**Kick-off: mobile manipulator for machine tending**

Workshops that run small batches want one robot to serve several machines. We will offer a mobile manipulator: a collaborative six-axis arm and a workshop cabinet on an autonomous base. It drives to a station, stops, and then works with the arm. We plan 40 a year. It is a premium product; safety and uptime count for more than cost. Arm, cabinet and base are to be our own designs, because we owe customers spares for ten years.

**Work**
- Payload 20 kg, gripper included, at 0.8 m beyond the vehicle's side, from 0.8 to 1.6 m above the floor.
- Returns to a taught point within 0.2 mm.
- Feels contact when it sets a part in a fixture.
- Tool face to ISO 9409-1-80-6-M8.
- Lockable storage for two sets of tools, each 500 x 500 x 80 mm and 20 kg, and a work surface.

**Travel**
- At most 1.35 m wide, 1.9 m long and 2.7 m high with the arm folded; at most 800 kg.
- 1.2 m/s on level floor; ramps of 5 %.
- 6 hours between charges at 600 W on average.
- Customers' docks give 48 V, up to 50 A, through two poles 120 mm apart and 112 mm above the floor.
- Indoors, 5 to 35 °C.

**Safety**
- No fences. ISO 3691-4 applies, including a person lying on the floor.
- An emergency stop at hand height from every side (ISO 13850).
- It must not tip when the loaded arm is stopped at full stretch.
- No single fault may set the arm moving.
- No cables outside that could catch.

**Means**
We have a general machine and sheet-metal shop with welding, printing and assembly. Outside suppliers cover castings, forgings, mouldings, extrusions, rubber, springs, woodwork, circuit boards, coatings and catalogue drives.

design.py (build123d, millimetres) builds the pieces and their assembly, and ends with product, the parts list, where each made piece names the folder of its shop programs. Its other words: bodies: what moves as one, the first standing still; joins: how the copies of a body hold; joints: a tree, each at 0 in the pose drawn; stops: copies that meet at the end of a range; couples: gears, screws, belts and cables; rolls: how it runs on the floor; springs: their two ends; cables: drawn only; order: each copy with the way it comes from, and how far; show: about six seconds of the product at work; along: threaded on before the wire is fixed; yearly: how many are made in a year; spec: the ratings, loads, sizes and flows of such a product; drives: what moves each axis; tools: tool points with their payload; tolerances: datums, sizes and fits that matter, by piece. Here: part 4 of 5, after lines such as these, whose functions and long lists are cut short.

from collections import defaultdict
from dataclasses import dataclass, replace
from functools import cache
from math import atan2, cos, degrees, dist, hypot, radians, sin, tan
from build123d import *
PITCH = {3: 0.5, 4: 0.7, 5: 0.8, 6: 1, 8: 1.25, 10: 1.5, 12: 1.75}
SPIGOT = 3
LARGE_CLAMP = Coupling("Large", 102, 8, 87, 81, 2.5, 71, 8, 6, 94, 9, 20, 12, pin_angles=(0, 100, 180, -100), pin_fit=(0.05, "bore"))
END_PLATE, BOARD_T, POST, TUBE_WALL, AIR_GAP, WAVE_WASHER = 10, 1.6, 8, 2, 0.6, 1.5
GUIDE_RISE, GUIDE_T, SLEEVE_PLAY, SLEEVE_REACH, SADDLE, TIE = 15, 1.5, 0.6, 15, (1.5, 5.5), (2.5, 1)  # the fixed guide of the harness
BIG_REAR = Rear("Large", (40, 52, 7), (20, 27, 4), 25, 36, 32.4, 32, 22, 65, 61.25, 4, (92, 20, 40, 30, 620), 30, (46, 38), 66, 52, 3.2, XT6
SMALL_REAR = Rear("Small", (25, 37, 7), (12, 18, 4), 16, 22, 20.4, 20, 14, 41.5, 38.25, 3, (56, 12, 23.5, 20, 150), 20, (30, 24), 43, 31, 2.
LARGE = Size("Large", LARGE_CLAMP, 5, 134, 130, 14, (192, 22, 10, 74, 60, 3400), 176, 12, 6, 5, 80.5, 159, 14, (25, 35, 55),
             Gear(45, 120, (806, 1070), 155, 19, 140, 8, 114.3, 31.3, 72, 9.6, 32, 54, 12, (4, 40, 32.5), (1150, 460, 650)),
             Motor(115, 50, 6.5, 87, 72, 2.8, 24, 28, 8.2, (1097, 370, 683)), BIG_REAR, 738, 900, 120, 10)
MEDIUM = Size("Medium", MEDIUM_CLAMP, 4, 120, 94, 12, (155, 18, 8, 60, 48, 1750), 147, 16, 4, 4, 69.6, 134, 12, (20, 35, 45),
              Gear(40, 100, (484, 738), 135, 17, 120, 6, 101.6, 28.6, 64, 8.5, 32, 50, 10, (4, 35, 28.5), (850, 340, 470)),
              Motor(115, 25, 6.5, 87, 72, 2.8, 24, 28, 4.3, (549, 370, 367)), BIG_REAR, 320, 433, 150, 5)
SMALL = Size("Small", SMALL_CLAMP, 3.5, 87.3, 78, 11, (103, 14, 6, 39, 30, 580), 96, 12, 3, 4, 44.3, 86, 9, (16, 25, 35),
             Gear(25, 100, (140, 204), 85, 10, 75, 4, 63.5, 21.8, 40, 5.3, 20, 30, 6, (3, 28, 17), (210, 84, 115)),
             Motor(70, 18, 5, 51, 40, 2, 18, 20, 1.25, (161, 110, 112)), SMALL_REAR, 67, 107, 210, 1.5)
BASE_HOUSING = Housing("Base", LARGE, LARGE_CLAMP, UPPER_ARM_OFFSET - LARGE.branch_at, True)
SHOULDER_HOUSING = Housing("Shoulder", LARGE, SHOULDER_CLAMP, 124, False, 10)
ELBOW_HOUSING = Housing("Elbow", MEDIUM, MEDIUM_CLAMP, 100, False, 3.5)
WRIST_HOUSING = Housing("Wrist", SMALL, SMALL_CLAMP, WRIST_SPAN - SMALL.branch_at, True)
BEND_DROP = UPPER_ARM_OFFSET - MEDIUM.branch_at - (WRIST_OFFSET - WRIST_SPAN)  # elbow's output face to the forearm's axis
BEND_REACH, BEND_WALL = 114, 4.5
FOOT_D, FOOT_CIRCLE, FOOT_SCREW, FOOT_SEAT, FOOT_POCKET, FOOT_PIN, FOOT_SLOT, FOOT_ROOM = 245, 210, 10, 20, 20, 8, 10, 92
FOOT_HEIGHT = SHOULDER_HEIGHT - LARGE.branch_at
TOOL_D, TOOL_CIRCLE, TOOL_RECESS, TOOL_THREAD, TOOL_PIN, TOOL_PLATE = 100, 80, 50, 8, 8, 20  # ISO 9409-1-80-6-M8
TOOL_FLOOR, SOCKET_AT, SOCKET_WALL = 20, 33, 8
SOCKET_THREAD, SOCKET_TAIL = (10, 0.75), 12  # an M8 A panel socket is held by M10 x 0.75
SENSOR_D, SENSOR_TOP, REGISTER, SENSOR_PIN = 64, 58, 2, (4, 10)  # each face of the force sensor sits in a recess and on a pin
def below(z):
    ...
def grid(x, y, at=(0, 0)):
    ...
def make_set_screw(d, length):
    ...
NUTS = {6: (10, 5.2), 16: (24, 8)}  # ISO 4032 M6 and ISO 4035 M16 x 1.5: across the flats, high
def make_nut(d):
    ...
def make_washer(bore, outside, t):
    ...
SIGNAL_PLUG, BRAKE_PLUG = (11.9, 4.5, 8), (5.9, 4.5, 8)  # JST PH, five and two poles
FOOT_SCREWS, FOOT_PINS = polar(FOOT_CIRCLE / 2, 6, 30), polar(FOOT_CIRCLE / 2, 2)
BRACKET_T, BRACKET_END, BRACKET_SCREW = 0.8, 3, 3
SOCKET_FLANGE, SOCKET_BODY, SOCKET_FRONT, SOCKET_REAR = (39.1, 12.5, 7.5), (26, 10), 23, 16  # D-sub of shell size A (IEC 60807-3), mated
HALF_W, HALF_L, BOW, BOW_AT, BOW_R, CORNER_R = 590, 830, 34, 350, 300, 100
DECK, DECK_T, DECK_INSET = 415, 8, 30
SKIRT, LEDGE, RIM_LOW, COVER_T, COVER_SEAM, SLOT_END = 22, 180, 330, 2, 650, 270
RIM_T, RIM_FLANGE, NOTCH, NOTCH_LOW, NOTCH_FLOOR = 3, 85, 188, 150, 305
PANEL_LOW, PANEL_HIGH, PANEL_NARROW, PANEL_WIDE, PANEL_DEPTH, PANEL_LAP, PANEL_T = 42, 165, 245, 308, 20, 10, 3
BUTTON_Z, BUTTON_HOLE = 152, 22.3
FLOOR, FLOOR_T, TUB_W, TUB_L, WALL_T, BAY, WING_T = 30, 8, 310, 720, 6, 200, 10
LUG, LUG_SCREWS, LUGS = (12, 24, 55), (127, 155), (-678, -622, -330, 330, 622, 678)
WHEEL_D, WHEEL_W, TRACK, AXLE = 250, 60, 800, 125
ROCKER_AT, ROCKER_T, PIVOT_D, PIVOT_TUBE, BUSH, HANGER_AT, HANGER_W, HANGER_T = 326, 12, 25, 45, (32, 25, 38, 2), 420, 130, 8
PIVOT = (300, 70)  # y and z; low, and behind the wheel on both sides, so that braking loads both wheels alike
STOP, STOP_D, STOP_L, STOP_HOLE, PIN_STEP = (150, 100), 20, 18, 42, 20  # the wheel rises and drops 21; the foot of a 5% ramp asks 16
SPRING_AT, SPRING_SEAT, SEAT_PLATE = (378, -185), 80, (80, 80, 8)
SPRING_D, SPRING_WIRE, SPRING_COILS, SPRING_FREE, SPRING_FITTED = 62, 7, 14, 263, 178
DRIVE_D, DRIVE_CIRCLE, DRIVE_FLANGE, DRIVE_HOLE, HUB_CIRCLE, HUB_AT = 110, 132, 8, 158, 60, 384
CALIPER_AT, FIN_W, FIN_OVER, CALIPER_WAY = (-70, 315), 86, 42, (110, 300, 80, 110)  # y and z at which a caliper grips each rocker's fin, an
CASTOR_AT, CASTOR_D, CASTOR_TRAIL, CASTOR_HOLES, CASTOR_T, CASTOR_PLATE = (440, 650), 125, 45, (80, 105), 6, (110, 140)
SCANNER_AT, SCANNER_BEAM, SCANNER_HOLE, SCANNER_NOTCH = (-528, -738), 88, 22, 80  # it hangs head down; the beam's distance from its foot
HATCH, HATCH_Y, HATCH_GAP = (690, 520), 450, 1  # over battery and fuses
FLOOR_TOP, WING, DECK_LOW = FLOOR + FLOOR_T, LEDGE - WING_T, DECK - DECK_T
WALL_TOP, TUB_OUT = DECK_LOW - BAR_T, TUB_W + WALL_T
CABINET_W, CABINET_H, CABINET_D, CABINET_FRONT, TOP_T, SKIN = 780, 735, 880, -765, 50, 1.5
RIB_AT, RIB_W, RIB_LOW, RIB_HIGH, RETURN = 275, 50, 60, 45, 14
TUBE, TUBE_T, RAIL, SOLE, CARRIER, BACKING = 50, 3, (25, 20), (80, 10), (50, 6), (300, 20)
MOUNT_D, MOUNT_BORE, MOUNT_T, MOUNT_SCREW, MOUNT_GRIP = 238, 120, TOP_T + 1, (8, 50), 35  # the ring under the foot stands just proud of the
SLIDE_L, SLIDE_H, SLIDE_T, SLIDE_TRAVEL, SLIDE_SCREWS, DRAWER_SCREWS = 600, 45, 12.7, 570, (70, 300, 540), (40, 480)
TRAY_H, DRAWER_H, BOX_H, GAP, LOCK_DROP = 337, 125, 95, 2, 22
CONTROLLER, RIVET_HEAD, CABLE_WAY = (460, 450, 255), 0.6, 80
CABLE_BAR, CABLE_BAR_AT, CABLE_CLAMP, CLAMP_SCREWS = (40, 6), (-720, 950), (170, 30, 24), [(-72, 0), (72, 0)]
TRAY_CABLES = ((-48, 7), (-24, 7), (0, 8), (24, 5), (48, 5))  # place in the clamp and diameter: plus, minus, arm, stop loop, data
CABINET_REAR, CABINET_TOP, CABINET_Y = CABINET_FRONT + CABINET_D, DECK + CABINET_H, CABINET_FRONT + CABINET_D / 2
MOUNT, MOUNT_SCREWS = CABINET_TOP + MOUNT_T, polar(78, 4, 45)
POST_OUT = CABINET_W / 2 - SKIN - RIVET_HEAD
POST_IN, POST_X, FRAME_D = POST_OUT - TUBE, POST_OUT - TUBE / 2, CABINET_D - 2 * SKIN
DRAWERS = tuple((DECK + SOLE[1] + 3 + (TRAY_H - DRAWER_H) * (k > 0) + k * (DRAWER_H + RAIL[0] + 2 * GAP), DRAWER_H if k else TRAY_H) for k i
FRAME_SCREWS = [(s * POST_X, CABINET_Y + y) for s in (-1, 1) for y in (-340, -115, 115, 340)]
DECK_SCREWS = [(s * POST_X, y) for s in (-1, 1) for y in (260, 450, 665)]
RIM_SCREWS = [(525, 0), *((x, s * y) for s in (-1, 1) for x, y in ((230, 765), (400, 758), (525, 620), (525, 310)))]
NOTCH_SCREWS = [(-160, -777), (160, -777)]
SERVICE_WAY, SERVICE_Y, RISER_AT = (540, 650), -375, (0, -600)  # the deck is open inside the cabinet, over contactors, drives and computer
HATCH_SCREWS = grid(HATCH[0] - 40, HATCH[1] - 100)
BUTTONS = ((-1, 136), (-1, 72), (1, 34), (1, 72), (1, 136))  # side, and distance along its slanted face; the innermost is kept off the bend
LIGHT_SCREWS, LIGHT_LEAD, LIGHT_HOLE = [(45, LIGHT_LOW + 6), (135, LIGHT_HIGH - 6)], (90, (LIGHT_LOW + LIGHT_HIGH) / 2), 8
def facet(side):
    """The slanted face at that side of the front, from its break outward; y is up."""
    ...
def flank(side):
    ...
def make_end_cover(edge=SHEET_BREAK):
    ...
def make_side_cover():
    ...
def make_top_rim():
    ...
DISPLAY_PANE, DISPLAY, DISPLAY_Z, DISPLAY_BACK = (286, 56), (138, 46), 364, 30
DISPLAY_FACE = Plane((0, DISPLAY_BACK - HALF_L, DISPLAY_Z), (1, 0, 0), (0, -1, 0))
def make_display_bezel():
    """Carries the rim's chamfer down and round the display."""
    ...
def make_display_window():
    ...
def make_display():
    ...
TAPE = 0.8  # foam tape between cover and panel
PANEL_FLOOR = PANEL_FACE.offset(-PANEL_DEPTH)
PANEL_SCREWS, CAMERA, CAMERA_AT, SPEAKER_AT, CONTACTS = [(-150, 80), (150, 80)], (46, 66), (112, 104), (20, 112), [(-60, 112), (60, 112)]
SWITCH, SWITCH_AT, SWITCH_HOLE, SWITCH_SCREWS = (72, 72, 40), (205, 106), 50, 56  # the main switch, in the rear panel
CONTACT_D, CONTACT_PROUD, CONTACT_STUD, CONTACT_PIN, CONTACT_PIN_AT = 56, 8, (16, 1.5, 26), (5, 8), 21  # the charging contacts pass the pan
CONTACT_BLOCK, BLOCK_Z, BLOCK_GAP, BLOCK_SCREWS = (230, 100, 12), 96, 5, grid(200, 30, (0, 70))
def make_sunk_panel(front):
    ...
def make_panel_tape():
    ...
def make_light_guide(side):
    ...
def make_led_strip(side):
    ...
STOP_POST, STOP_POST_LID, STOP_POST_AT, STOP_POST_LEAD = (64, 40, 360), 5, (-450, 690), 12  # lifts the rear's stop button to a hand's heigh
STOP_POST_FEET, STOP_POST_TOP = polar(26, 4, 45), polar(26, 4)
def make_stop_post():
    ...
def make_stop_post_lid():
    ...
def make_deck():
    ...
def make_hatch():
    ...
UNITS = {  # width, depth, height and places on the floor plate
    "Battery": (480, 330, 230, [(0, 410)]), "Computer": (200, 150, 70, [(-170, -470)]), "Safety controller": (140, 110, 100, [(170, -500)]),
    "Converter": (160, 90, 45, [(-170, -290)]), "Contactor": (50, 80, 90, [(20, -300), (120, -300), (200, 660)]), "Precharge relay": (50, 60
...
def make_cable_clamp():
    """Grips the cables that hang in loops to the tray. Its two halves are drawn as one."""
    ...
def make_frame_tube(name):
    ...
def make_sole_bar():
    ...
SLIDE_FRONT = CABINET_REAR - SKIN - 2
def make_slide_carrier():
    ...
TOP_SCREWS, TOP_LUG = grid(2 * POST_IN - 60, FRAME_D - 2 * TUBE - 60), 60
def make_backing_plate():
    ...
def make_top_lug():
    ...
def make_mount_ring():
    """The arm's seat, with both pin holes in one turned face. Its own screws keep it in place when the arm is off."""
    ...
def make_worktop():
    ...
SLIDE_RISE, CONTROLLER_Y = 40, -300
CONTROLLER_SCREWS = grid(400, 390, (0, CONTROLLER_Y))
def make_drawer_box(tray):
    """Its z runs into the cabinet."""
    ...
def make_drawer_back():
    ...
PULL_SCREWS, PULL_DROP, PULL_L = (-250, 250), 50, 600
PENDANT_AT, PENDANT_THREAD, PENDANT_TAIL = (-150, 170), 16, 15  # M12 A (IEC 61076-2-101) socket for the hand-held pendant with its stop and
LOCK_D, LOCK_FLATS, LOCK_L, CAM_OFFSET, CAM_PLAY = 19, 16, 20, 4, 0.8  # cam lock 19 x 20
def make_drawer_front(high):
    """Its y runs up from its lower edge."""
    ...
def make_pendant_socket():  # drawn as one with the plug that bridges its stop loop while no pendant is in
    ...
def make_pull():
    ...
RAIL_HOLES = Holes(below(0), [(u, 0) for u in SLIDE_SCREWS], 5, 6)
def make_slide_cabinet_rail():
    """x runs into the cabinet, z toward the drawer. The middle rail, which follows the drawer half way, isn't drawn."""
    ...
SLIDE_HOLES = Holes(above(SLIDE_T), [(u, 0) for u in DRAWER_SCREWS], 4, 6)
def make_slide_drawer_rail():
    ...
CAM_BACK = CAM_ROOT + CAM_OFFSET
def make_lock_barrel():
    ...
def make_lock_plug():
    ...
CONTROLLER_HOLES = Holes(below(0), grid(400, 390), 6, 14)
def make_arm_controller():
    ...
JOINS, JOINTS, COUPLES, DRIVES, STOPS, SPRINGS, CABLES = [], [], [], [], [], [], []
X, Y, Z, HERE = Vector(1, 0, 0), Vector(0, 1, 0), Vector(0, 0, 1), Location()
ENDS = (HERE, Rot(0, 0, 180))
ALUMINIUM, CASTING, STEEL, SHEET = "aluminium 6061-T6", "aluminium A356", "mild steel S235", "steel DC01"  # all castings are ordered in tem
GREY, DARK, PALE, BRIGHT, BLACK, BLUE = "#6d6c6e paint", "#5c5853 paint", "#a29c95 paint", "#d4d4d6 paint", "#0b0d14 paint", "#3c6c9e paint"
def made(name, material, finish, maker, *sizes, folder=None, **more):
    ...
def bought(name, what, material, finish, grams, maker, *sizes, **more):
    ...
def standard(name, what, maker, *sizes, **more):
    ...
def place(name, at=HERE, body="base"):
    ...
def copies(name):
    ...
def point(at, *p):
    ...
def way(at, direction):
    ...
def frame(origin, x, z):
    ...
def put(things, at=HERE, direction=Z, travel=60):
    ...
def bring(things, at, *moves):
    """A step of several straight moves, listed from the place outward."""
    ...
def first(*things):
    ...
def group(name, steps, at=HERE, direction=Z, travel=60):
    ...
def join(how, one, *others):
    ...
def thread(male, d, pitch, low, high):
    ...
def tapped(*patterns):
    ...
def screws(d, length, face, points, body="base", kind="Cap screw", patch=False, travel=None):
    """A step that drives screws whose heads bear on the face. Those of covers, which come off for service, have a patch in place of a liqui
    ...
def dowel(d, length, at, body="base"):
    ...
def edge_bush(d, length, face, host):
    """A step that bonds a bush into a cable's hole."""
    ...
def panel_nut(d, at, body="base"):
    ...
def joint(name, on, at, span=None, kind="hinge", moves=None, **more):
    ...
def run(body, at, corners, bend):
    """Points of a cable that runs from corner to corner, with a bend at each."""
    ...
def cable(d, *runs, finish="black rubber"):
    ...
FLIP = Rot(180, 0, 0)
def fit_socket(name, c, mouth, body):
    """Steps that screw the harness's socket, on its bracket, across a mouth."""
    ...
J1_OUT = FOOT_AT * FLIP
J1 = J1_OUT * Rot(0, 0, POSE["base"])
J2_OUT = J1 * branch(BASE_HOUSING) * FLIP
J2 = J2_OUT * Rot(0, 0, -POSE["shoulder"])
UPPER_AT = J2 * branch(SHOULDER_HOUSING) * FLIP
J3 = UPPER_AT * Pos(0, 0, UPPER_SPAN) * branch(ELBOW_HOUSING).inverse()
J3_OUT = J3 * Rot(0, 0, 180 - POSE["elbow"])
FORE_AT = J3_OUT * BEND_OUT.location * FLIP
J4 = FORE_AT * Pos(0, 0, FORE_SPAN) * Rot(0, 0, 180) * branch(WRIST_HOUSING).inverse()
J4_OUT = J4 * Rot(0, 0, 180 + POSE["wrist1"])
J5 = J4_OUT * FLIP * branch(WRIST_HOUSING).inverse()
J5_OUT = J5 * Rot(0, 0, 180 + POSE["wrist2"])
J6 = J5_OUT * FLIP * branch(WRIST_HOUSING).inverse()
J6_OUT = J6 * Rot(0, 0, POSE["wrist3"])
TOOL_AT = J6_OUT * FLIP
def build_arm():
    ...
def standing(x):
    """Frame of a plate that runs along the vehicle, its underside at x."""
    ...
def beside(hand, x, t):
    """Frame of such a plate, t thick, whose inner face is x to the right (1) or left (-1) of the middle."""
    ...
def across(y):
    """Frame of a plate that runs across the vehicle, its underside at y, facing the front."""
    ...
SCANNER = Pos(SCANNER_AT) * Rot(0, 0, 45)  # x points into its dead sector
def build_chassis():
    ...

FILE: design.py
def build_running_gear(hand, side):
    """One side's sprung drive wheel, its lock, and its two castors. Whenever the wheel's brake holds, the lock does too: the arm then works on six rigid feet."""
    rocker, wheel, end = side + " rocker", side + " wheel", ENDS[hand < 0]
    axle, pivot, stop_axis = (end * standing(0) * Pos(hand * y, z) for y, z in ((0, AXLE), PIVOT, STOP))
    spring_at = Pos(hand * SPRING_AT[0], SPRING_AT[1], SPRING_SEAT)
    steel = lambda name, maker, at: place(made(name, STEEL, "black paint", maker), at, rocker)
    arm = steel("Rocker arm", make_rocker_arm, beside(hand, ROCKER_AT, ROCKER_T))
    tube = steel("Pivot tube", make_pivot_tube, pivot * Pos(0, 0, TUB_OUT + BUSH[3] + 0.5))
    seat = steel("Spring seat", make_spring_seat, spring_at * Pos(0, 0, -SEAT_PLATE[2]))
    pilot = steel("Spring pilot", make_spring_pilot, spring_at)
    bush = bought("Pivot bush", f"flanged sintered bush {PIVOT_D} x {BUSH[0]} x {BUSH[1]}", "sintered bronze", "bronze", 58, make_pivot_bush)
    bushes = [place(bush, at, rocker) for at in (pivot * Pos(0, 0, TUB_OUT + 0.5), pivot * Pos(0, 0, HANGER_AT - 0.5) * FLIP)]
    stop_at = stop_axis * Pos(0, 0, ROCKER_AT - STOP_L)
    stop = place(bought("Stop sleeve", f"steel spacer sleeve 10.5 x {STOP_D} x {STOP_L}", "steel", "zinc steel", 32, make_stop_sleeve), stop_at, rocker)
    pin = place(made("Pivot pin", "steel C45", "blackened steel", make_pivot_pin), pivot * Pos(0, 0, TUB_W + 0.5))
    washer = place(bought("Pivot washer", "large washer 10.5 x 40 x 3", "steel", "zinc steel", 27, make_large_washer), pivot * Pos(0, 0, TUB_W) * FLIP)
    spring = place(made("Rocker spring", "spring steel", "phosphated steel", make_rocker_spring), spring_at)
    unit = "wheel drive: 48 V 750 W servo motor with encoder and 5 N m brake, planetary gearbox 25 to 1"
    motor = place(bought("Wheel drive motor", unit, "steel, aluminium", "dark grey paint", 9500, make_wheel_drive, threads=tapped(DRIVE_HOLES)), axle, rocker)
    output = place(bought("Wheel drive output flange", unit, "steel", "steel", 1000, make_wheel_drive_output, threads=tapped(HUB_HOLES)), axle, wheel)
    tyre = place(bought("Drive wheel", f"polyurethane drive wheel {WHEEL_D} x {WHEEL_W}, flange hub, 1200 kg", "polyurethane", "dark grey rubber", 6500, make_drive_wheel), axle, wheel)
    caliper_at = beside(hand, TUB_OUT, 0) * Pos(CALIPER_AT) * (HERE if hand > 0 else FLIP)
    caliper = place(bought("Rocker lock", f"spring-applied floating caliper brake 24 V 12 W, holds 2500 N on a blade of {ROCKER_T}, floats {JAW_FLOAT} each way, with hand release", "steel, copper", "zinc steel", 5800, make_caliper, threads=tapped(CALIPER_HOLES)), caliper_at)
    join("weld", arm, tube, seat)
    join("weld", seat, pilot)
    join("press", tube, *bushes)
    swing = round(degrees((STOP_HOLE - STOP_D) / 2 / dist(STOP, PIVOT)), 2)
    joint(rocker, "base", pivot, [-swing, swing])  # it rides up over a bump and drops into a dip
    joint(wheel, rocker, Pos(0, 0, AXLE) * frame((way(end, X)[0] * TRACK / 2, 0, 0), Y, X))
    STOPS.extend({"joint": rocker, "at": at, "between": [stop, f"Side wall-{ENDS.index(end) + 1}"]} for at in (-swing, swing))
    SPRINGS.append({"copy": spring, "from": ["base", point(spring_at, 0, 0, SPRING_FITTED)], "to": [rocker, point(spring_at, 0, 0, 0)]})
    DRIVES.append({"joint": wheel, "by": [motor, output], "rated": 55, "peak": 150, "speed": 690, "brake": True})
    weldment = [first(arm), put(tube, end, X, 110), put(seat, end, X, 20), put(pilot), put(bushes[0], end, -X, 30), put(bushes[1], end, X, 30), put(spring, end, Z, 20)]
    steps = [bring(caliper, end, X * 10, Z * -380), screws(8, 20, caliper_at * below(-WALL_T).location, CALIPER_HOLES.points, travel=60),
             *group(rocker, weldment, end, -Z, 380), put(pin, end, X, 130), put(washer, end, -X, 60), screws(10, 20, pivot * Pos(0, 0, TUB_W - 3) * FLIP, [(0, 0)], travel=60),
             put(stop, end, -X, 30), screws(10, 30, stop_at * FLIP, [(0, 0)], rocker, travel=60),
             bring([motor, output], end, X * -110, Z * 360), screws(8, 20, axle * Pos(0, 0, DRIVE_NOSE), DRIVE_SCREWS, rocker, travel=110),
             bring(tyre, end, X * 25, Z * -260), screws(8, 25, axle * Pos(0, 0, HUB_AT + 12), HUB_HOLES.points, wheel)]
    unit = f"vehicle castor {CASTOR_HIGH} high, trail {CASTOR_TRAIL}, wheel {CASTOR_D} x 40 in polyurethane, 300 kg"
    for y in (-CASTOR_AT[1], CASTOR_AT[1]):
        at = Pos(*point(end, CASTOR_AT[0], y, CASTOR_HIGH))
        name = f"{'front' if at.position.Y < 0 else 'rear'} {side} castor"
        steps += [put(place(made("Castor shim", SHEET, "zinc steel", make_castor_shim), at), at, -Z, 40),
                  put([place(bought("Castor plate", unit, "zinc steel", "zinc steel", 930, make_castor_plate), at), place(bought("Castor fork", unit, "zinc steel", "zinc steel", 860, make_castor_fork), at, name),
                       place(bought("Castor wheel", unit, "polyurethane", "grey", 480, make_castor_wheel), at * CASTOR_AXLE, name + " wheel")], at, -Z, 40),
                  screws(10, 20, at * below(-CASTOR_T).location, grid(*CASTOR_HOLES), kind="Hexagon bolt")]
        joint(name, "base", at)
        joint(name + " wheel", name, at * CASTOR_AXLE)
    return steps


def build_ballast():
    """Single bars, so that the weighing can settle their number."""
    bars = [place(made("Ballast bar", STEEL, "black paint", make_ballast_bar), Pos(0, BALLAST_Y, FLOOR_TOP + k * BALLAST[2])) for k in range(BALLAST_COUNT)]
    return [*(put(bar, travel=400) for bar in bars), screws(10, 140, Pos(0, BALLAST_Y, FLOOR_TOP + BALLAST_COUNT * BALLAST[2] - BALLAST_SINK), BALLAST_SCREWS)]


ELECTRICS = {  # what is bought, its grams and its look
    "Battery": ("lithium iron phosphate battery 48 V 100 Ah, with protection, thermistor, 100 A fuse and an input for an on-off button", 44000, "dark grey paint"), "Computer": ("fanless navigation computer 24 V 45 W", 2200, "aluminium"),
    "Safety controller": ("safety controller 24 V, two channels", 700, "yellow plastic"), "Converter": ("DC converter 48 V to 24 V, 240 W", 800, "aluminium"),
    "Contactor": ("safety contactor 48 V 100 A with a mirror contact, coil 24 V with diode", 550, "black plastic"), "Precharge relay": ("precharge relay 48 V with a 22 ohm resistor and a 5 A fuse, coil 24 V", 150, "black plastic"),
    "Fuse block": ("covered distribution block 48 V with return bar and fuses of 80 A, 63 A, 30 A and 10 A", 500, "black plastic"),
    "Wheel servo drive": ("servo drive 48 V, 25 A, 60 A peak, with safe stop inputs; logic and brake output on a 24 V supply of their own", 600, "black paint"), "Junction box": ("input and output box 24 V, with light drivers and amplifier", 600, "grey plastic")}


def build_electrics():
    steps = []
    for name, (what, grams, finish) in ELECTRICS.items():
        for at in UNITS[name][3]:
            steps += [put(place(bought(name, what, "steel, plastics", finish, grams, make_unit, name), Pos(*at, FLOOR_TOP)), travel=400), screws(6, 10, Pos(0, 0, FLOOR_TOP + EAR_T), unit_screws(name, at))]
    return steps


BUTTON_KINDS = (("Start button", "steel"), ("Brake release button", "steel"), ("Reset button", "white plastic"), None, ("Power button", "black plastic"))


def build_contacts(end):
    """Both charging contacts on their block, which is screwed to the chassis behind the rear panel."""
    (d, pitch, stud), t = CONTACT_STUD, CONTACT_BLOCK[2]
    face = end * PANEL_FLOOR.offset(-PANEL_T - BLOCK_GAP).location
    back = face * Pos(0, 0, -t)
    contact = bought("Charging contact", f"charging contact {CONTACT_D}, 60 A, with stud M{d} x {pitch} tapped M8, and a locating pin", "brass", "brass", 370, make_charging_contact,
                     threads=[thread(True, d, pitch, [0, 0, 0], [0, 0, -stud]), *tapped(TERMINAL_THREAD)])
    steps = [first(place(made("Contact block", "phenolic laminate", "brown plastic", make_contact_block), back * Pos(0, BLOCK_Z)))]
    for x, z in CONTACTS:
        seat, tip = back * Pos(x, z) * FLIP, face * Pos(x, z, -stud) * Rot(0, 0, 180 * (x < 0)) * FLIP
        stack = (place(standard("Washer M16", "ISO7089 M16", make_washer, 17, 30, 3), seat), place(standard("Thin nut M16x1.5", "ISO4035 M16x1.5", make_nut, d), seat * Pos(0, 0, 3)),
                 place(bought("Cable lug", "tubular cable lug 16 mm2, M8", "copper", "tin", 6, make_cable_lug), tip),
                 place(bought("Spring washer M8", "spring lock washer M8, DIN 127 B", "spring steel", "zinc steel", 1.6, make_washer, *SPRING_WASHER), tip * Pos(0, 0, LUG_T)))
        steps += [put(place(contact, face * Pos(x, z)), face, Z, 40), *(put(piece, seat, Z, 30) for piece in stack), screws(8, 16, tip * Pos(0, 0, LUG_T + SPRING_WASHER[2]), [(0, 0)])]
    return [*group("contacts", steps, face, Z, 100), screws(6, 20, face, BLOCK_SCREWS, kind="Button screw", patch=True)]


def fit_button(kind, at, t, label):
    """Steps that fix a push button, or without a kind a stop button, in a sheet."""
    barrel = [thread(True, 22, 1.5, [0, 0, 0], [0, 0, -14])]
    if kind:
        button = [place(bought(kind[0], "panel push button 22 mm, momentary, flush, 5 A, " + kind[0].lower(), "stainless steel", kind[1], 35, make_push_button, threads=barrel), at)]
    else:
        unit = "compact emergency stop switch M22, mushroom head 40, turn to release, two break contacts"
        button = [place(bought("Emergency stop body", unit, "PA6", "#e0a020 plastic", 42, make_stop_button_body, threads=barrel), at),
                  place(bought("Emergency stop head", unit, "PA6", "red plastic", 14, make_stop_button_head), at, label + " stop button")]
        joint(label + " stop button", "base", at, [-5, 0], "slide", holds_by=button)
    return [put(button, at, Z, 60), put(panel_nut(22, at * Pos(0, 0, -t)), at, -Z, 55)]


def build_end(end, front):
    """Scanner, end cover and its fittings."""
    label = "front" if front else "rear"
    foot = end * SCANNER * Pos(0, 0, SCANNER_FOOT)
    scanner = place(bought("Safety scanner", "safety laser scanner 275 degrees, 24 V", "aluminium, polycarbonate", "black plastic", 1150, make_scanner, threads=tapped(SCANNER_HOLES)), foot * FLIP)
    roof, top = (end * SCANNER * Pos(0, 0, SCANNER_ROOF + z) for z in (0, SCANNER_BRACKET.t))
    carrier = place(made("Scanner plate", STEEL, "black paint", make_scanner_plate), foot)
    stud = standard(f"Set screw M6x{STUD_LENGTH}, thread lock", f"ISO4026 M6x{STUD_LENGTH}", make_set_screw, 6, STUD_LENGTH)
    studs = [place(stud, foot * Pos(x, y, STUD_LENGTH + 0.5)) for x, y in SCANNER_STUDS]
    under, over = ([place(standard("Nut M6", "ISO4032 M6", make_nut, 6), at * Pos(spot)) for spot in SCANNER_STUDS] for at in (roof * Pos(0, 0, -NUTS[6][1]), top))
    hung = [first(scanner), put(carrier), screws(6, 16, foot * Pos(0, 0, SCANNER_PLATE[1]), SCANNER_HOLES.points), put(studs, travel=10), put(under, travel=25)]
    steps = [edge_bush(SCANNER_HOLE, SCANNER_BRACKET.t + 1, top, f"Scanner bracket-{1 + front}"), {"group": label + " scanner", "steps": hung}, bring(f"@{label} scanner", foot, Z * -17, X * -130), put(over, travel=15)]
    cover = place(made("End cover", SHEET, BLACK, make_end_cover), end)
    panel = place(made("Front panel" if front else "Rear panel", "ABS", BLACK, make_sunk_panel, front), end)
    tape = place(bought("Panel tape", f"double-sided acrylic foam tape {TAPE} x {PANEL_LAP - 3}", "foam", "black", 8, make_panel_tape), end)
    join("glue", tape, cover, panel)
    fit, floor = [first(cover), put(tape, end, Y, 30), put(panel, end, Y, 30)], end * PANEL_FLOOR.location
    if front:
        inside = [place(bought("Speaker", "speaker 82, 8 ohm, 5 W", "steel, paper", "black", 160, make_speaker), floor * Pos(*SPEAKER_AT, -PANEL_T)),
                  place(bought("Depth camera", "depth camera module 5 V, USB", "aluminium, glass", "#9aa0a6 plastic", 75, make_camera), floor * Pos(*CAMERA_AT, -PANEL_T))]
        join("glue", panel, *inside)
        fit.append(put(inside, floor, -Z, 40))
    else:
        steps += build_contacts(end)
        unit, at = "battery main switch 48 V 125 A, rotary with detents, lockable", floor * Pos(*SWITCH_AT, -PANEL_T)
        switch = [place(bought("Main switch body", unit, "PA6, copper", "black plastic", 270, make_main_switch_body, threads=tapped(SWITCH_HOLES)), at),
                  place(bought("Main switch knob", unit, "PA6", "red plastic", 16, make_main_switch_knob), at, "main switch")]
        joint("main switch", "base", at, [0, 90], holds_by=switch)
        fit += [put(switch, floor, -Z, 40), screws(4, 12, floor * Pos(SWITCH_AT), SWITCH_HOLES.points, kind="Button screw", patch=True)]
    for side, hand in ((-1, "Left"), (1, "Right")):
        face = end * facet(side).location
        strip = place(bought(hand + " LED strip", "LED strip 24 V 4 W, 370 long, self-adhesive", "polyimide", "white plastic", 12, make_led_strip, side, flexible=True), end)
        guide = place(made(hand + " light guide", "resin", "#cfe0ff plastic", make_light_guide, side), end)
        join("glue", cover, strip)
        fit += [edge_bush(LIGHT_HOLE, COVER_T, face * Pos(side * LIGHT_LEAD[0], LIGHT_LEAD[1], -COVER_T) * FLIP, cover), put(strip, end, Vector(side, -1, 0).normalized(), 20), put(guide, face, Z, 30), screws(2.9, 9.5, face * below(-COVER_T).location, [(side * u, -z) for u, z in LIGHT_SCREWS], kind="Tapping screw")]
    for (side, u), kind in zip(BUTTONS, BUTTON_KINDS):
        fit += fit_button(kind, end * facet(side).location * Pos(side * u, BUTTON_Z), COVER_T, label)
    steps += [*group(label + " cover", fit, end, -Y, 220), screws(6, 12, floor, PANEL_SCREWS, kind="Button screw", patch=True)]
    side_cover = place(made("Side cover", SHEET, BLACK, make_side_cover), end * standing(HALF_W - COVER_T) * Pos(0, (SKIRT + LEDGE) / 2))
    steps += [put(side_cover, end, X, 20), screws(6, 12, end * flank(1).location, [(y, z) for y in LUGS[:-1] for z in LUG_SCREWS], kind="Button screw", patch=True),
              screws(6, 12, end * flank(-1).location, [(LUGS[-1], z) for z in LUG_SCREWS], kind="Button screw", patch=True)]
    return steps


def build_stop_post(deck):
    """The button is fitted in the lid before this closes the post."""
    foot = Pos(*STOP_POST_AT, DECK)
    top = foot * Pos(0, 0, STOP_POST[2])
    face = top * Pos(0, 0, STOP_POST_LID)
    post = place(made("Stop post", ALUMINIUM, "aluminium", make_stop_post), foot)
    lid = place(made("Stop post lid", ALUMINIUM, "aluminium", make_stop_post_lid), top)
    return [edge_bush(STOP_POST_LEAD, DECK_T, foot, deck), put(post), screws(6, 20, foot * Pos(0, 0, -DECK_T) * FLIP, STOP_POST_FEET),
            *group("stop post lid", [first(lid), *fit_button(None, face, STOP_POST_LID, "rear post")]), screws(4, 12, face, STOP_POST_TOP, kind="Button screw", patch=True)]


def build_deck():
    deck = place(made("Deck", STEEL, "#33363b paint", make_deck))
    steps = [first(deck), *build_stop_post(deck)]
    for end in ENDS:
        steps += [put(place(made("Top rim", "ABS", "#3f6690 paint", make_top_rim), end), HERE, -Z, 20), screws(5, 10, end * Pos(0, 0, DECK_LOW - RIM_T) * FLIP, RIM_SCREWS, kind="Button screw", patch=True)]
    for end in ENDS:
        face = end * DISPLAY_FACE.location
        bezel = place(made("Display bezel", "PA12", "#3f6690 paint", make_display_bezel), end)
        window = place(made("Display window", "acrylic", "#08080c plastic", make_display_window), face)
        display = place(bought("Display", "status display module 24 V, 138 x 46", "glass, plastics", "#a9b8f5 plastic", 120, make_display), face)
        join("glue", bezel, window, display)
        steps += [*group(bezel.lower(), [first(bezel), put(window, face, Z, 40), put(display, face, -Z, 50)], end, -Y, 80),
                  screws(5, 10, end * Pos(0, 0, DECK_LOW - 4) * FLIP, [(x, -y) for x, y in NOTCH_SCREWS], kind="Button screw", patch=True)]
    hatch = place(made("Battery hatch", "aluminium 5052-H32", "#33363b paint", make_hatch), Pos(0, HATCH_Y, DECK_LOW))
    return [*group("deck", steps, travel=120), screws(10, 20, Pos(0, 0, DECK), DECK_SCREWS, kind="Button screw", patch=True),
            put(hatch, travel=20), screws(10, 20, Pos(0, HATCH_Y, DECK), HATCH_SCREWS, kind="Button screw", patch=True)]


# ---------------------------------------------------------------- the cabinet
def build_cabinet():
    steel = lambda name, maker, at, *sizes: place(made(name, STEEL, BLUE, maker, *sizes), at)
    tube = lambda name, at: steel(name, make_frame_tube, at, name)
    centre, top, corner_y = Pos(0, CABINET_Y), CABINET_TOP - TUBE / 2, (FRAME_D - TUBE) / 2
    crosswise = lambda y, z: centre * frame((0, y, z), Z, X)
    steps, sides = [], []
    for end, hand in zip(ENDS, (1, -1)):
        at = centre * end
        sole = steel("Sole bar", make_sole_bar, at * Pos(POST_OUT - SOLE[0] / 2, 0, DECK))
        legs = [tube("Frame post", at * Pos(POST_X, s * corner_y, (DECK + SOLE[1] + CABINET_TOP) / 2)) for s in (-1, 1)]
        head = tube("Frame side tube", at * frame((POST_X, 0, top), X, Y))
        bars = [steel("Slide carrier", make_slide_carrier, centre * frame((hand * (POST_IN + CARRIER[1] / 2), 0, low + SLIDE_RISE), Y, X) * Pos(0, 0, -CARRIER[1] / 2)) for low, _ in DRAWERS]
        for leg in legs:
            join("weld", leg, sole, head, *bars)
        steps += group(f"frame side {hand}", [first(sole), put(legs), put([head, *bars], at, -X, 60)], at, X, 20)
        sides.append((*legs, head))
    corner_posts = [sides[0][0], sides[1][1]], [sides[0][1], sides[1][0]]
    heads = [s[2] for s in sides]
    crosses = [tube("Frame cross tube", crosswise(y, top)) for y in (-corner_y, corner_y, -(BACKING[0] + TUBE) / 2, (BACKING[0] + TUBE) / 2)]
    rails = [tube("Lock rail", crosswise(CABINET_D / 2 - CAM_BACK + CAM_PLAY + RAIL[1] / 2, low + high + GAP + RAIL[0] / 2)) for low, high in DRAWERS]
    bar_at = across(CABLE_BAR_AT[0]) * Pos(0, CABLE_BAR_AT[1])
    bar = steel("Cable bar", make_cable_bar, bar_at)
    for cross, between in zip([*crosses, bar, *rails], [*corner_posts, heads, heads, corner_posts[0]] + 3 * [corner_posts[1]]):
        join("weld", cross, *between)
    backing = steel("Backing plate", make_backing_plate, centre * Pos(0, 0, CABINET_TOP - BACKING[1]))
    lugs = [steel("Top lug", make_top_lug, centre * Pos(x, y, CABINET_TOP - 5)) for x, y in TOP_SCREWS]
    join("weld", backing, *crosses[2:])
    for lug, (x, _) in zip(lugs, TOP_SCREWS):
        join("weld", lug, heads[x < 0])
    steps = [steps[0], first(steps[1]["put"][0]), put([*crosses, bar], travel=60), put(rails, HERE, Y, 30), *steps[2:], put([backing, *lugs], travel=30)]
    middle = Pos(0, 0, DECK + CABINET_H / 2)
    wall = place(made("Cabinet front wall", SHEET, BLUE, make_cabinet_wall, FRONT_WALL), middle)
    ribs = [place(made("Wall rib", SHEET, BLUE, make_wall_rib), across(CABINET_FRONT) * Pos(s * RIB_AT, DECK + (CABINET_H + RIB_LOW - RIB_HIGH) / 2)) for s in (-1, 1)]
    join("weld", wall, *ribs, *corner_posts[0])
    steps += group("front wall", [first(wall), put(ribs, HERE, -Y, 10)], HERE, -Y, 40)
    steps += fit_button(None, middle * FRONT_FACE.location * Pos(FRONT_STOP), SKIN, "cabinet front")

    mount = place(made("Mount ring", ALUMINIUM, "aluminium", make_mount_ring), centre * Pos(0, 0, CABINET_TOP))
    pins = [dowel(FOOT_PIN, 20, centre * Pos(x, y, MOUNT - 12)) for x, y in FOOT_PINS]
    join("press", mount, *pins)
    worktop = place(made("Worktop", "plywood", "beech", make_worktop), centre * Pos(0, 0, CABINET_TOP))
    clamp_at = bar_at * Rot(0, 180, 0)
    clamp = place(bought("Cable clamp", "split clamp block for five cables of 5 to 8", "PP", "black plastic", 100, make_cable_clamp), clamp_at)
    steps += [put(clamp, clamp_at), screws(6, 30, clamp_at * Pos(0, 0, CABLE_CLAMP[2]), CLAMP_SCREWS, patch=True), edge_bush(CABLE_WAY, BACKING[1], centre * Pos(0, 0, CABINET_TOP - BACKING[1]) * FLIP, backing)]
    rivet_nut = bought("Rivet nut", "blind rivet nut M5, reduced head, sheet 0.5-3, steel", "zinc steel", "zinc steel", 1.6, make_rivet_nut, threads=[thread(False, 5, PITCH[5], [0, 0, -6.4], [0, 0, -11.9])])
    for end, (*legs, _) in zip(ENDS, sides):
        for leg, s in zip(legs, (-1, 1)):
            nuts = [place(rivet_nut, centre * end * standing(POST_OUT) * Pos(s * corner_y, DECK + CABINET_H / 2 + z)) for z in FLANK_RISES]
            join("crimp", leg, *nuts)
            steps.append(put(nuts, end, X, 15))
    steps += [*group("mount", [first(mount), put(pins, travel=15)]), screws(*MOUNT_SCREW, centre * Pos(0, 0, CABINET_TOP + MOUNT_GRIP), MOUNT_SCREWS, travel=70), *fit_socket("base", LARGE_CLAMP, centre * Pos(0, 0, MOUNT), "base")]
    steps += [put(worktop, travel=80), screws(5.5, 38, centre * Pos(0, 0, CABINET_TOP - 5) * FLIP, TOP_SCREWS, kind="Tapping screw", travel=130)]
    return [*group("cabinet", steps, travel=30), screws(10, 30, Pos(0, 0, DECK + SOLE[1]), FRAME_SCREWS, travel=100)]


FLANKS = {side: Pos(0, 0, DECK + CABINET_H / 2) * Rot(0, turn, 0) for side, turn in (("right", 0), ("left", 180))}
FLANK_KINDS = (("Arm release button", "steel"), None)


def build_flank(side):
    at = FLANKS[side]
    face, fit = at * FLANK_FACE.location, [first(place(made("Cabinet side wall", SHEET, BLUE, make_cabinet_wall, FLANK_WALL), at))]
    for spot, kind in zip(FLANK_BUTTONS, FLANK_KINDS):
        fit += fit_button(kind, face * Pos(spot), SKIN, side)
    return [*group(side + " flank", fit, at, X, 60), screws(5, 16, face, FLANK_SCREWS, kind="Button screw", patch=True)]

def build_drawer(name, low, high):
    tray, at = high == TRAY_H, Pos(0, CABINET_REAR - SKIN, low + SLIDE_RISE)
    box = place(made("Tray" if tray else "Drawer box", SHEET, "light grey paint", make_drawer_box, tray), at * across(0), name)
    back = place(made("Drawer back", SHEET, "light grey paint", make_drawer_back), at * across(SKIN - SLIDE_L) * Pos(0, (BOX_H + SKIN) / 2 - 30), name)
    face = frame((0, CABINET_REAR - SKIN, low), -X, Y)
    front = place(made("Tray front" if tray else "Drawer front", SHEET, BLUE, make_drawer_front, high), face, name)
    pull = place(made("Pull", "aluminium 6063-T6", "aluminium", make_pull), frame((0, CABINET_REAR, low + high - PULL_DROP), Y, X), name)
    join("weld", box, back, front)
    lock_at, unit = face * Pos(0, high - LOCK_DROP, SKIN), f"cam lock {LOCK_D} x {LOCK_L}, cam 35, offset {CAM_OFFSET}, keyed alike"
    lock = [place(bought("Lock barrel", unit, "zinc die-cast", "chrome", 21, make_lock_barrel, threads=[thread(True, LOCK_D, 1, [0, 0, 0], [0, 0, -LOCK_L])]), lock_at, name),
            place(bought("Lock plug", unit, "zinc die-cast", "zinc steel", 26, make_lock_plug), lock_at, name + " lock")]
    nut = place(bought("Lock nut", unit, "zinc steel", "zinc steel", 3, make_panel_nut, LOCK_D, threads=[thread(False, LOCK_D, 1, [0, 0, 0], [0, 0, -3.5])]), lock_at * Pos(0, 0, -SKIN), name)
    joint(name, "base", frame((0, CABINET_REAR, low + SLIDE_RISE), X, Y), [0, SLIDE_TRAVEL], "slide", after={name + " lock": 90})
    joint(name + " lock", name, lock_at, [0, 90], holds_by=lock)
    build = [first(box), put(back, travel=100), put(front, HERE, Y, 10), put(pull, HERE, Y, 10), screws(4, 8, face * FLIP, [(x, PULL_DROP - high) for x in PULL_SCREWS], name, "Button screw", True)]
    if tray:
        port = face * Pos(*PENDANT_AT, SKIN)
        socket = place(bought("Pendant socket", "panel socket M12 A, 12 pins, 24 V, front mount M16 x 1.5, with bridging plug", "brass", "nickel", 45, make_pendant_socket,
                              threads=[thread(True, PENDANT_THREAD, 1.5, [0, 0, 0], [0, 0, -PENDANT_TAIL])]), port, name)
        build += [put(socket, port, Z, 20), put(panel_nut(PENDANT_THREAD, port * Pos(0, 0, -SKIN), name), port, -Z, 20)]
        controller = place(bought("Arm controller", "arm controller 48 V DC, 1000 W, 1300 W peak, with two safety channels, a two-channel cut-off, brake shunt, pendant port and a standby output 48 V 2 A", "steel", "light grey paint", 12000, make_arm_controller, threads=tapped(CONTROLLER_HOLES)), at * Pos(0, CONTROLLER_Y, SKIN - 30), name)
        build += [put(controller, travel=300), screws(6, 12, at * Pos(0, 0, -30) * FLIP, [(x, -y) for x, y in CONTROLLER_SCREWS], name, "Button screw", True)]
    unit, fixing = f"full-extension ball-bearing drawer slide {SLIDE_H} x {SLIDE_L}, {SLIDE_TRAVEL} travel, soft-close, 45 kg", []
    for side in (-1, 1):
        face = frame((side * POST_IN, SLIDE_FRONT, low + SLIDE_RISE), -Y, -X * side)
        rails = [place(bought("Slide cabinet rail", unit, "zinc steel", "zinc steel", 480, make_slide_cabinet_rail, threads=tapped(RAIL_HOLES)), face),
                 place(bought("Slide drawer rail", unit, "zinc steel", "zinc steel", 330, make_slide_drawer_rail, threads=tapped(SLIDE_HOLES)), face, name)]
        build += [put(rails, face, -Z, 30), screws(4, 6, face * Pos(0, 0, SLIDE_T + SKIN), SLIDE_HOLES.points, name, "Button screw", True)]
        fixing.append(screws(5, 12, face * below(-CARRIER[1]).location, RAIL_HOLES.points, kind="Button screw", patch=True))
    return [*group(name, build, HERE, Y, SLIDE_L + 20), *fixing, put(lock[0], HERE, Y, 40), *(bring(inner, HERE, Y * -75, Z * lift, X * CABINET_W) for inner, lift in ((nut, 18), (lock[1], 12)))]


ORDER = [*build_chassis(), *build_running_gear(1, "right"), *build_running_gear(-1, "left"), *build_ballast(), *build_electrics(), *build_end(ENDS[0], True), *build_end(ENDS[1], False), *build_deck(), *build_cabinet(),
         *(step for name_, (low_, high_) in zip(("tray", "lower drawer", "upper drawer"), DRAWERS) for step in build_drawer(name_, low_, high_)),
         *build_flank("right"), *build_flank("left"), *build_arm()]

# ---------------------------------------------------------------- cables, none shown
# 48 V: battery (100 Ah, fused at 100 A) -> main switch in the rear panel -> fuse block under the hatch; the black leads return over its bar. The power buttons switch the battery's output by its own input.
#   80 A, 16 mm2 -> two contactors in series, with the precharge relay across the second -> the power stages of the wheel servo drives (25 A each, 60 A peak).
#   30 A, 10 mm2 -> arm controller (21 A; it limits itself to 27 A), which stays on through every stop.
#   63 A, 16 mm2 <- third contactor <- charging contacts, which are dead until the vehicle is docked.
#   10 A -> converter.
# 24 V (10 A), on through every stop, by cables of several cores: converter -> computer with its camera, safety controller, logic and brake outputs of both servo drives,
# and the two junction boxes for scanners, lights, buttons, displays and speaker.
# A scanner -> junction box -> safety controller -> the safe stop inputs of servo drives and arm controller: they brake by their motors, hold still, and go on when the field is free. No contactor opens.
# A stop button (two on the skirt, one on each flank of the cabinet and on its front, one on the deck's post, one on the pendant) does the same; then the brakes close, both contactors open (their mirror contacts are read back),
# and the arm controller cuts the arm's drive power in two channels once the output encoders show that each brake holds.
# A brake release button -> junction box -> safety controller -> the drives' brake outputs: while it is held the vehicle can be pushed, with the contactors open.
# An arm release button -> safety controller -> arm controller -> the boards: while it is held, they ease their brakes in pulses from the standby supply, so that the arm yields to a hand without drive power.
# Wheels: each servo drive feeds its motor, brake and encoder by one hybrid cable, and takes its orders from the computer, as does the arm controller. Its brake output (24 V) opens the rocker's lock too (0.5 A).
# The wheels are enabled only while both of the arm's channels report it folded, and the arm only while the wheels' brakes and the locks hold.
# Arm: drive power (48 V), standby (48 V, fused at 2 A, on through every stop, for logic and brakes) and two RS-485 pairs run from the controller to a socket under the foot, and from board to board,
# by a socket in the mouth of each tube. On each board one processor drives the motor's three phases (the large motor takes 36 A at its rated torque and 44 A at its peak, the small one 10 A at its peak)
# and reads the motor's encoder. A second, with its own regulator and pair, watches the output encoder, and can take the supply from the gate drivers; the brake opens only while both switch it on.
# The controller lowers the speed where torque times speed would pass its power.
# A harness is loose, finely stranded PTFE cores without a jacket, which wind about each other as a joint turns: 4 mm2 up to the elbow, behind the 30 A fuse, and 1.5 mm2 beyond, behind one of 15 A.
# Its five signal cores are drawn as one. It is threaded through its sleeve and hollow shaft before its second plugs are fitted.
# The last one, 0.25 mm2 behind a 3 A fuse, feeds the force sensor, whose interface gives 24 V and the tool signals to the socket.
TOOL_CORE = 1.2


def backward(points):
    return [[body, p, [-v for v in w]] for body, p, w in points[::-1]]


def harness(d, *runs, start, end=None):
    """Plus, minus and the signal cores, side by side along the runs. At its start, and at its end if that is on a board too, they part for their plugs."""
    points, spokes = [p for r in runs for p in r], []
    for _, _, ahead in points:
        spokes.append(spokes[-1].project_to_plane(Plane((0, 0, 0), z_dir=ahead)).normalized() if spokes else Plane((0, 0, 0), z_dir=ahead).x_dir)
    for k, finish in enumerate(("red plastic", "black plastic", "white plastic")):
        core = [[body, point(Pos(p), spoke.rotate(Axis((0, 0, 0), ahead), 120 * k) * 0.6 * d), ahead] for (body, p, ahead), spoke in zip(points, spokes)]
        cable(d, from_plug(*start, k, core[0]), core, backward(from_plug(*end, k, core[-1])) if end else [], finish=finish)


SHAFT, BRANCH = 0, 1  # a board's two pairs of plugs


def from_plug(j, at, pair, core, onto):
    """One core, from its plug on the board up, over and down onto a point of the harness."""
    r, end = j.rear, (at.inverse() * Pos(onto[1])).position
    y, high = ((r.rows[0] + r.power.pitch / 2, r.power.size[2]), (r.rows[0] - r.power.pitch / 2, r.power.size[2]), (r.rows[1], SIGNAL_PLUG[2]))[core]
    x, z, bend = r.plugs[pair], j.board + BOARD_T + high, 3.2 * r.core
    top = max(z, end.Z) + bend + 0.6
    return run(onto[0], at, [(x, y, z), (x, y, top), (end.X, end.Y, top), end], bend)[:-1]


def through_shaft(j, at, body):
    top = j.guide + GUIDE_T
    return run(body, at, [(0, 0, top + SADDLE[1]), (0, 0, top - SLEEVE_REACH)], 0)


def through_branch(h, at, body, short=6):
    j = h.size
    gap = j.rear.sleeve + j.rear.bundle + 1
    return run(body, at, [(gap, 0, j.board + BOARD_T + j.rear.power.size[2] - 3), (gap, 0, j.branch_at), (h.reach - short, 0, j.branch_at)], 4.5 * j.rear.core)


def leaving(at, body, z=6):
    return [[body, point(at, 0, 0, z), way(at, -Z)]]


CLAMP_Y = CABLE_BAR_AT[0] + CABLE_CLAMP[2] / 2


def to_tray(corners):
    """On from the clamp, down into a loop that outlasts the tray's travel, and up to the arm controller."""
    (x, y, _), back, low, high = corners[-1], CABINET_REAR - SKIN + CONTROLLER_Y - CONTROLLER[1] / 2, DECK + 30, DRAWERS[0][0] + CONTROLLER[2] - 40
    side = x - 130
    loop = run("base", HERE, [*corners, (x, y, low + 250), (side, y, low + 100), (side, y, low), (side, back - 120, low), (side, back - 120, high - 60)], 25)
    return loop + run("tray", HERE, [(side, back - 120, high - 40), (side, back - 120, high), (side, back, high)], 25)


def wire_arm():
    thick, thin, under = BIG_REAR.core, SMALL_REAR.core, CABINET_TOP - TUBE - 15
    cable(TRAY_CABLES[2][1], to_tray([(0, CABINET_Y, MOUNT + BRACKET_T - SOCKET_REAR), (0, CABINET_Y, under), (0, CLAMP_Y, under)]))
    harness(thick, through_shaft(LARGE, J1, "shoulder link"), leaving(J1_OUT, "base"), leaving(J1_OUT, "base", BRACKET_T + SOCKET_FRONT - FOOT_HEIGHT), start=(LARGE, J1, SHAFT))
    harness(thick, through_branch(BASE_HOUSING, J1, "shoulder link"), backward(through_shaft(LARGE, J2, "upper arm") + leaving(J2_OUT, "shoulder link")), start=(LARGE, J1, BRANCH), end=(LARGE, J2, SHAFT))
    front, rear = SPIGOT + BRACKET_T + SOCKET_FRONT, SOCKET_REAR - SPIGOT - BRACKET_T  # the ends of a link's socket
    harness(thick, through_branch(SHOULDER_HOUSING, J2, "upper arm", front), start=(LARGE, J2, BRANCH))
    harness(thick, through_branch(ELBOW_HOUSING, J3, "upper arm"), leaving(UPPER_AT, "upper arm", rear), start=(MEDIUM, J3, BRANCH))
    harness(thin, through_shaft(MEDIUM, J3, "upper arm"), run("forearm", J3_OUT, [(0, 0, 6), (0, 0, -BEND_DROP), (BEND_REACH - front, 0, -BEND_DROP)], 70), start=(MEDIUM, J3, SHAFT))
    harness(thin, through_branch(WRIST_HOUSING, J4, "forearm"), leaving(FORE_AT, "forearm", rear), start=(SMALL, J4, BRANCH))
    for at, out, body, following, next_body in ((J4, J4_OUT, "forearm", J5, "wrist 1 link"), (J5, J5_OUT, "wrist 1 link", J6, "wrist 2 link")):
        harness(thin, through_shaft(SMALL, at, body), leaving(out, next_body), backward(through_branch(WRIST_HOUSING, following, next_body)), start=(SMALL, at, SHAFT), end=(SMALL, following, BRANCH))
    harness(TOOL_CORE, through_shaft(SMALL, J6, "wrist 2 link"), leaving(J6_OUT, "tool"), leaving(J6_OUT, "tool", -TOOL_FLOOR), start=(SMALL, J6, SHAFT))
    cable(3, run("tool", TOOL_AT, [(SENSOR_D / 2, 0, SOCKET_AT), (TOOL_D / 2 - 1 - SOCKET_TAIL, 0, SOCKET_AT)], 0))


POLES = ((1.3, "red rubber"), (-1.3, "black rubber"))  # a pair of leads, side by side


def terminal(name, x=0, y=0, which=0):
    at = UNITS[name][3][which]
    return (at[0] + x, at[1] + y, FLOOR_TOP + UNITS[name][2])


def arch(d, a, b, height, finish="black rubber"):
    cable(d, run("base", HERE, [a, (*a[:2], height), (*b[:2], height), b], 3.2 * d), finish=finish)


def from_fuses(x, y, height):
    """Corners of a cable from the fuse block forward, beside the battery."""
    start, lane = terminal("Fuse block", x, y), -UNITS["Battery"][0] / 2 - 14
    return [start, (*start[:2], height), (lane, 540, height), (lane, BAY - 60, height)]


def feeder(d, corners, end, finish):
    cable(d, run("base", HERE, [*corners, (*end[:2], corners[-1][2]), end], 3.2 * d), finish=finish)


def wire_base():
    red, black, grey = "red rubber", "black rubber", "grey rubber"
    floor = PANEL_FLOOR.location
    live, switched = (point(ENDS[1] * floor, SWITCH_AT[0] + x, SWITCH_AT[1] + 24, -PANEL_T - SWITCH[2]) for x in (-20, 20))
    feeder(12, [live, (live[0], 590, live[2]), (live[0], 590, 315)], terminal("Battery", live[0], 90), red)
    feeder(12, [switched], terminal("Fuse block", -10, 35), red)
    arch(12, terminal("Fuse block", 45, 0), terminal("Battery", -120, 90), 315)
    feeder(9, from_fuses(-42, -35, 225), terminal("Contactor", 0, 25, 1), red)
    arch(9, terminal("Contactor", 0, -25, 1), terminal("Contactor", 0, -25), 170, red)
    for y in (-22, 22):
        arch(3, terminal("Precharge relay", 0, y), terminal("Contactor", 10, y), 190, red)
    arch(4, terminal("Safety controller", 45, 40), terminal("Precharge relay", 15, 0), 170, grey)
    feeder(8, from_fuses(-42, -15, 240), terminal("Converter", 50, 0), black)
    arch(9, terminal("Contactor", 0, -25, 2), terminal("Fuse block", 45, -20), 230, red)
    arch(4, terminal("Junction box", 20, -25, 1), terminal("Battery", 20, 140), 290, grey)
    arch(4, terminal("Junction box", 90, 0, 1), terminal("Contactor", -16, 0, 2), 160, grey)
    arch(5, terminal("Converter", -40, -25), terminal("Computer", -40, 50), 150, red)
    arch(5, terminal("Converter", 20, -25), terminal("Safety controller", -50, 35), 165, red)
    arch(5, terminal("Computer", 70, -40), terminal("Safety controller", -50, -10), 175, grey)
    arch(5, terminal("Computer", 40, -60), terminal("Junction box", -20, 25), 150, grey)
    arch(6, terminal("Safety controller", 0, -40), terminal("Junction box", 60, 25), 205, grey)
    arch(6, terminal("Safety controller", 50, 0), terminal("Junction box", 0, -25, 1), 352, grey)
    for k, (end, side) in enumerate(zip(ENDS, ("right", "left"))):
        s = 1 - 2 * k
        arch(4, terminal("Safety controller", -20 + 30 * k, 40), terminal("Contactor", 16, -8, k), 215 + 10 * k, grey)
        arch(9, terminal("Contactor", 5 * s - 8, 25), terminal("Wheel servo drive", -15 * s, -12, k), 165, red)
        feeder(9, from_fuses(-25, -35 + 20 * k, 255 + 15 * k), terminal("Wheel servo drive", -15 * s, 4, k), black)
        arch(5, terminal("Safety controller", 30 * s, 20), terminal("Wheel servo drive", 60 * s, -20, k), 235 + 10 * k, grey)
        arch(4, terminal("Computer", 80 - 20 * k, 50), terminal("Wheel servo drive", 40 * s, -20, k), 260 + 10 * k, grey)
        start = terminal("Wheel servo drive", -50 * s, 25, k)
        cable(10, run("base", HERE, [start, (*start[:2], 260), (170 * s, -50, 260)], 35), run(side + " rocker", HERE, [(190 * s, 0, 215), (190 * s, 0, AXLE + DRIVE_D / 2 - 3)], 0), finish="orange rubber")
        x, z = s * (TUB_OUT + CALIPER_JAW[1] - 10), CALIPER_AT[1]
        feeder(5, [(x, CALIPER_AT[0] + CALIPER_BRIDGE[1], z), (x, CALIPER_WAY[0], z), (s * 235, CALIPER_WAY[0], z)], terminal("Wheel servo drive", 65 * s, 25, k), grey)
        for n, ((y, _), kind) in enumerate(zip(FLANK_BUTTONS, FLANK_KINDS)):
            back, lane = point(FLANKS[side] * FLANK_FACE.location, y, 0, -38 if kind else -48), s * (POST_IN - 12 - 6 * n)
            down = (s * (SERVICE_WAY[0] / 2 - 30), RISER_AT[1] - 40 - 8 * n)
            feeder(4, [back, (lane, *back[1:]), (lane, down[1], back[2]), (*down, back[2]), (*down, 330 + 10 * k)], terminal("Safety controller", 25 + 20 * s - 8 * n, -25), grey)
    up_from = lambda start, height: [start, (*start[:2], height)]
    starts = (from_fuses(-42, 5, 300), from_fuses(-25, 5, 315), up_from(terminal("Safety controller", -20, -40), 300), up_from(terminal("Computer", 0, 20), 285))
    for start, (x, d), finish in zip(starts, TRAY_CABLES[:2] + TRAY_CABLES[3:], (red, black, grey, grey)):
        riser, top = (RISER_AT[0] + x / 2.4, RISER_AT[1]), CABLE_BAR_AT[1] + 70
        cable(d, to_tray([*start, (*riser, start[-1][2]), (*riser, 480), (x, CLAMP_Y, 600), (x, CLAMP_Y, top), (x - 12, CLAMP_Y + 70, top)]), finish=finish)

    for end in ENDS:
        box = lambda x, z: [(x, -745, z), (x, -670, z), (x, -670, terminal("Junction box")[2])]
        cable(5, run("base", end, [(*SCANNER_AT, SCANNER_FOOT), (*SCANNER_AT, RIM_LOW + 12), (-110, SCANNER_AT[1], RIM_LOW + 12), *box(-110, RIM_LOW + 12)[1:]], 16), finish=grey)
        for k, ((side, u), kind) in enumerate(zip(BUTTONS, BUTTON_KINDS)):
            at, deep = facet(side).location * Pos(side * u, BUTTON_Z), 38 if kind else 48
            cable(3, run("base", end, [point(at, 0, 0, -deep), point(at, 0, 0, -deep - 14), *box(side * (50 + 10 * k), 148 + 4 * k)], 10), finish=grey)
        for side in (-1, 1):
            at = facet(side).location * Pos(side * LIGHT_LEAD[0], LIGHT_LEAD[1])
            for u, finish in POLES:
                cable(2, run("base", end, [point(at, 0, u, 0), point(at, 0, u, -25), (side * 300, -752, 110 + u), *box(side * 38 + u, 110 + u)], 10), finish=finish)
        cable(4, run("base", end, [point(DISPLAY_FACE.location, 0, 0, -20), (0, -745, DISPLAY_Z), *box(0, 300)], 14), finish=grey)
    behind = lambda at, deep: [point(floor, *at, -PANEL_T - deep), point(floor, *at, -PANEL_T - deep - 14)]
    for u, finish in POLES:
        cable(2, run("base", HERE, [*behind((SPEAKER_AT[0] + u, SPEAKER_AT[1]), 30), (14 + u, -738, 135), *box(14 + u, 135)[1:]], 10), finish=finish)
    port = terminal("Computer", 0, -55)
    cable(3, run("base", HERE, [*behind(CAMERA_AT, 24), (CAMERA_AT[0], -738, 135), (CAMERA_AT[0], -600, 135), (*port[:2], 135), port], 10), finish=grey)
    for (x, z), end, finish in zip(CONTACTS, (terminal("Contactor", 0, 25, 2), terminal("Fuse block", 45, 25)), (red, black)):
        out = x / abs(x)
        lug = point(ENDS[1] * floor, x + out * LUG_REACH, z, 0.5 - PANEL_T - BLOCK_GAP - CONTACT_STUD[2] - LUG_BARREL[0] / 2)
        lane = lug[0] - out * 35
        feeder(9, [lug, (lane, *lug[1:]), (lane, 620, z), (lane, 620, 200)], end, finish)
    middle, under = DECK + CABINET_H / 2, RIM_LOW + 12  # the stops in the cabinet's front and on the deck's post
    feeder(4, [(FRONT_STOP[0], CABINET_FRONT + 48, middle), (FRONT_STOP[0], -680, middle), (FRONT_STOP[0], -680, 380)], terminal("Safety controller", -20, -15), grey)
    feeder(4, [(*STOP_POST_AT, DECK + STOP_POST[2] + STOP_POST_LID - 48), (*STOP_POST_AT, under), (STOP_POST_AT[0], 745, under), (-110, 745, under)], terminal("Junction box", -110, 10, 1), grey)
    x, z = -PENDANT_AT[0], DRAWERS[0][0] + PENDANT_AT[1]
    cable(6, run("tray", HERE, [(x, CABINET_REAR - PENDANT_TAIL, z), (x, CABINET_REAR - SKIN + CONTROLLER_Y + CONTROLLER[1] / 2, z)], 0), finish=grey)


wire_arm()
wire_base()

if __name__ == "__main__":
    assembly = Compound(children=[
        *copies("Floor plate"),  # Floor plate
        *copies("Side wall"),  # Side wall
        *copies("Cross wall"),  # Cross wall
        *copies("Wing"),  # Wing
        *copies("Hanger"),  # Hanger
        *copies("Spring seat"),  # Spring seat
        *copies("Spring pilot"),  # Spring pilot
        *copies("Scanner bracket"),  # Scanner bracket
        *copies("Cover lug"),  # Cover lug
        *copies("Outrigger"),  # Outrigger
        *copies("Slot liner"),  # Slot liner
        *copies("Top bar"),  # Top bar
        *copies("Panel post"),  # Panel post
        *copies("Contact post"),  # Contact post
        *copies("Fascia shelf"),  # Fascia shelf
        *copies("Fascia"),  # Fascia
        *copies("Slit sill"),  # Slit sill
        *copies("Rocker arm"),  # Rocker arm
        *copies("Pivot tube"),  # Pivot tube
        *copies("Pivot bush"),  # Pivot bush
        *copies("Stop sleeve"),  # Stop sleeve
        *copies("Pivot pin"),  # Pivot pin
        *copies("Pivot washer"),  # Pivot washer
        *copies("Rocker spring"),  # Rocker spring
        *copies("Wheel drive motor"),  # Wheel drive motor
        *copies("Wheel drive output flange"),  # Wheel drive output flange
        *copies("Drive wheel"),  # Drive wheel
        *copies("Rocker lock"),  # Rocker lock
        *copies("Cap screw M8x20, thread lock"),  # Cap screw M8x20, thread lock
        *copies("Cap screw M10x20, thread lock"),  # Cap screw M10x20, thread lock
        *copies("Cap screw M10x30, thread lock"),  # Cap screw M10x30, thread lock
        *copies("Cap screw M8x25, thread lock"),  # Cap screw M8x25, thread lock
        *copies("Castor shim"),  # Castor shim
        *copies("Castor plate"),  # Castor plate
        *copies("Castor fork"),  # Castor fork
        *copies("Castor wheel"),  # Castor wheel
        *copies("Hexagon bolt M10x20, thread lock"),  # Hexagon bolt M10x20, thread lock
        *copies("Ballast bar"),  # Ballast bar
        *copies("Cap screw M10x140, thread lock"),  # Cap screw M10x140, thread lock
        *copies("Battery"),  # Battery
        *copies("Cap screw M6x10, thread lock"),  # Cap screw M6x10, thread lock
        *copies("Computer"),  # Computer
        *copies("Safety controller"),  # Safety controller
        *copies("Converter"),  # Converter
        *copies("Contactor"),  # Contactor
        *copies("Precharge relay"),  # Precharge relay
        *copies("Fuse block"),  # Fuse block
        *copies("Wheel servo drive"),  # Wheel servo drive
        *copies("Junction box"),  # Junction box
        *copies("Safety scanner"),  # Safety scanner
        *copies("Scanner plate"),  # Scanner plate
        *copies("Set screw M6x35, thread lock"),  # Set screw M6x35, thread lock
        *copies("Nut M6"),  # Nut M6
        *copies("Cap screw M6x16, thread lock"),  # Cap screw M6x16, thread lock
        *copies("Edge bush 22x6"),  # Edge bush 22x6
        *copies("End cover"),  # End cover
        *copies("Front panel"),  # Front panel
        *copies("Panel tape"),  # Panel tape
        *copies("Speaker"),  # Speaker
        *copies("Depth camera"),  # Depth camera
        *copies("Left LED strip"),  # Left LED strip
        *copies("Left light guide"),  # Left light guide
        *copies("Edge bush 8x2"),  # Edge bush 8x2
        *copies("Tapping screw 2.9x9.5"),  # Tapping screw 2.9x9.5
        *copies("Right LED strip"),  # Right LED strip
        *copies("Right light guide"),  # Right light guide
        *copies("Start button"),  # Start button
        *copies("Panel nut M22"),  # Panel nut M22
        *copies("Brake release button"),  # Brake release button
        *copies("Reset button"),  # Reset button
        *copies("Emergency stop body"),  # Emergency stop body
        *copies("Emergency stop head"),  # Emergency stop head
        *copies("Power button"),  # Power button
        *copies("Button screw M6x12, nylon lock patch"),  # Button screw M6x12, nylon lock patch
        *copies("Side cover"),  # Side cover
        *copies("Rear panel"),  # Rear panel
        *copies("Contact block"),  # Contact block
        *copies("Washer M16"),  # Washer M16
        *copies("Thin nut M16x1.5"),  # Thin nut M16x1.5
        *copies("Cable lug"),  # Cable lug
        *copies("Spring washer M8"),  # Spring washer M8
        *copies("Charging contact"),  # Charging contact
        *copies("Cap screw M8x16, thread lock"),  # Cap screw M8x16, thread lock
        *copies("Button screw M6x20, nylon lock patch"),  # Button screw M6x20, nylon lock patch
        *copies("Main switch body"),  # Main switch body
        *copies("Main switch knob"),  # Main switch knob
        *copies("Button screw M4x12, nylon lock patch"),  # Button screw M4x12, nylon lock patch
        *copies("Deck"),  # Deck
        *copies("Edge bush 12x8"),  # Edge bush 12x8
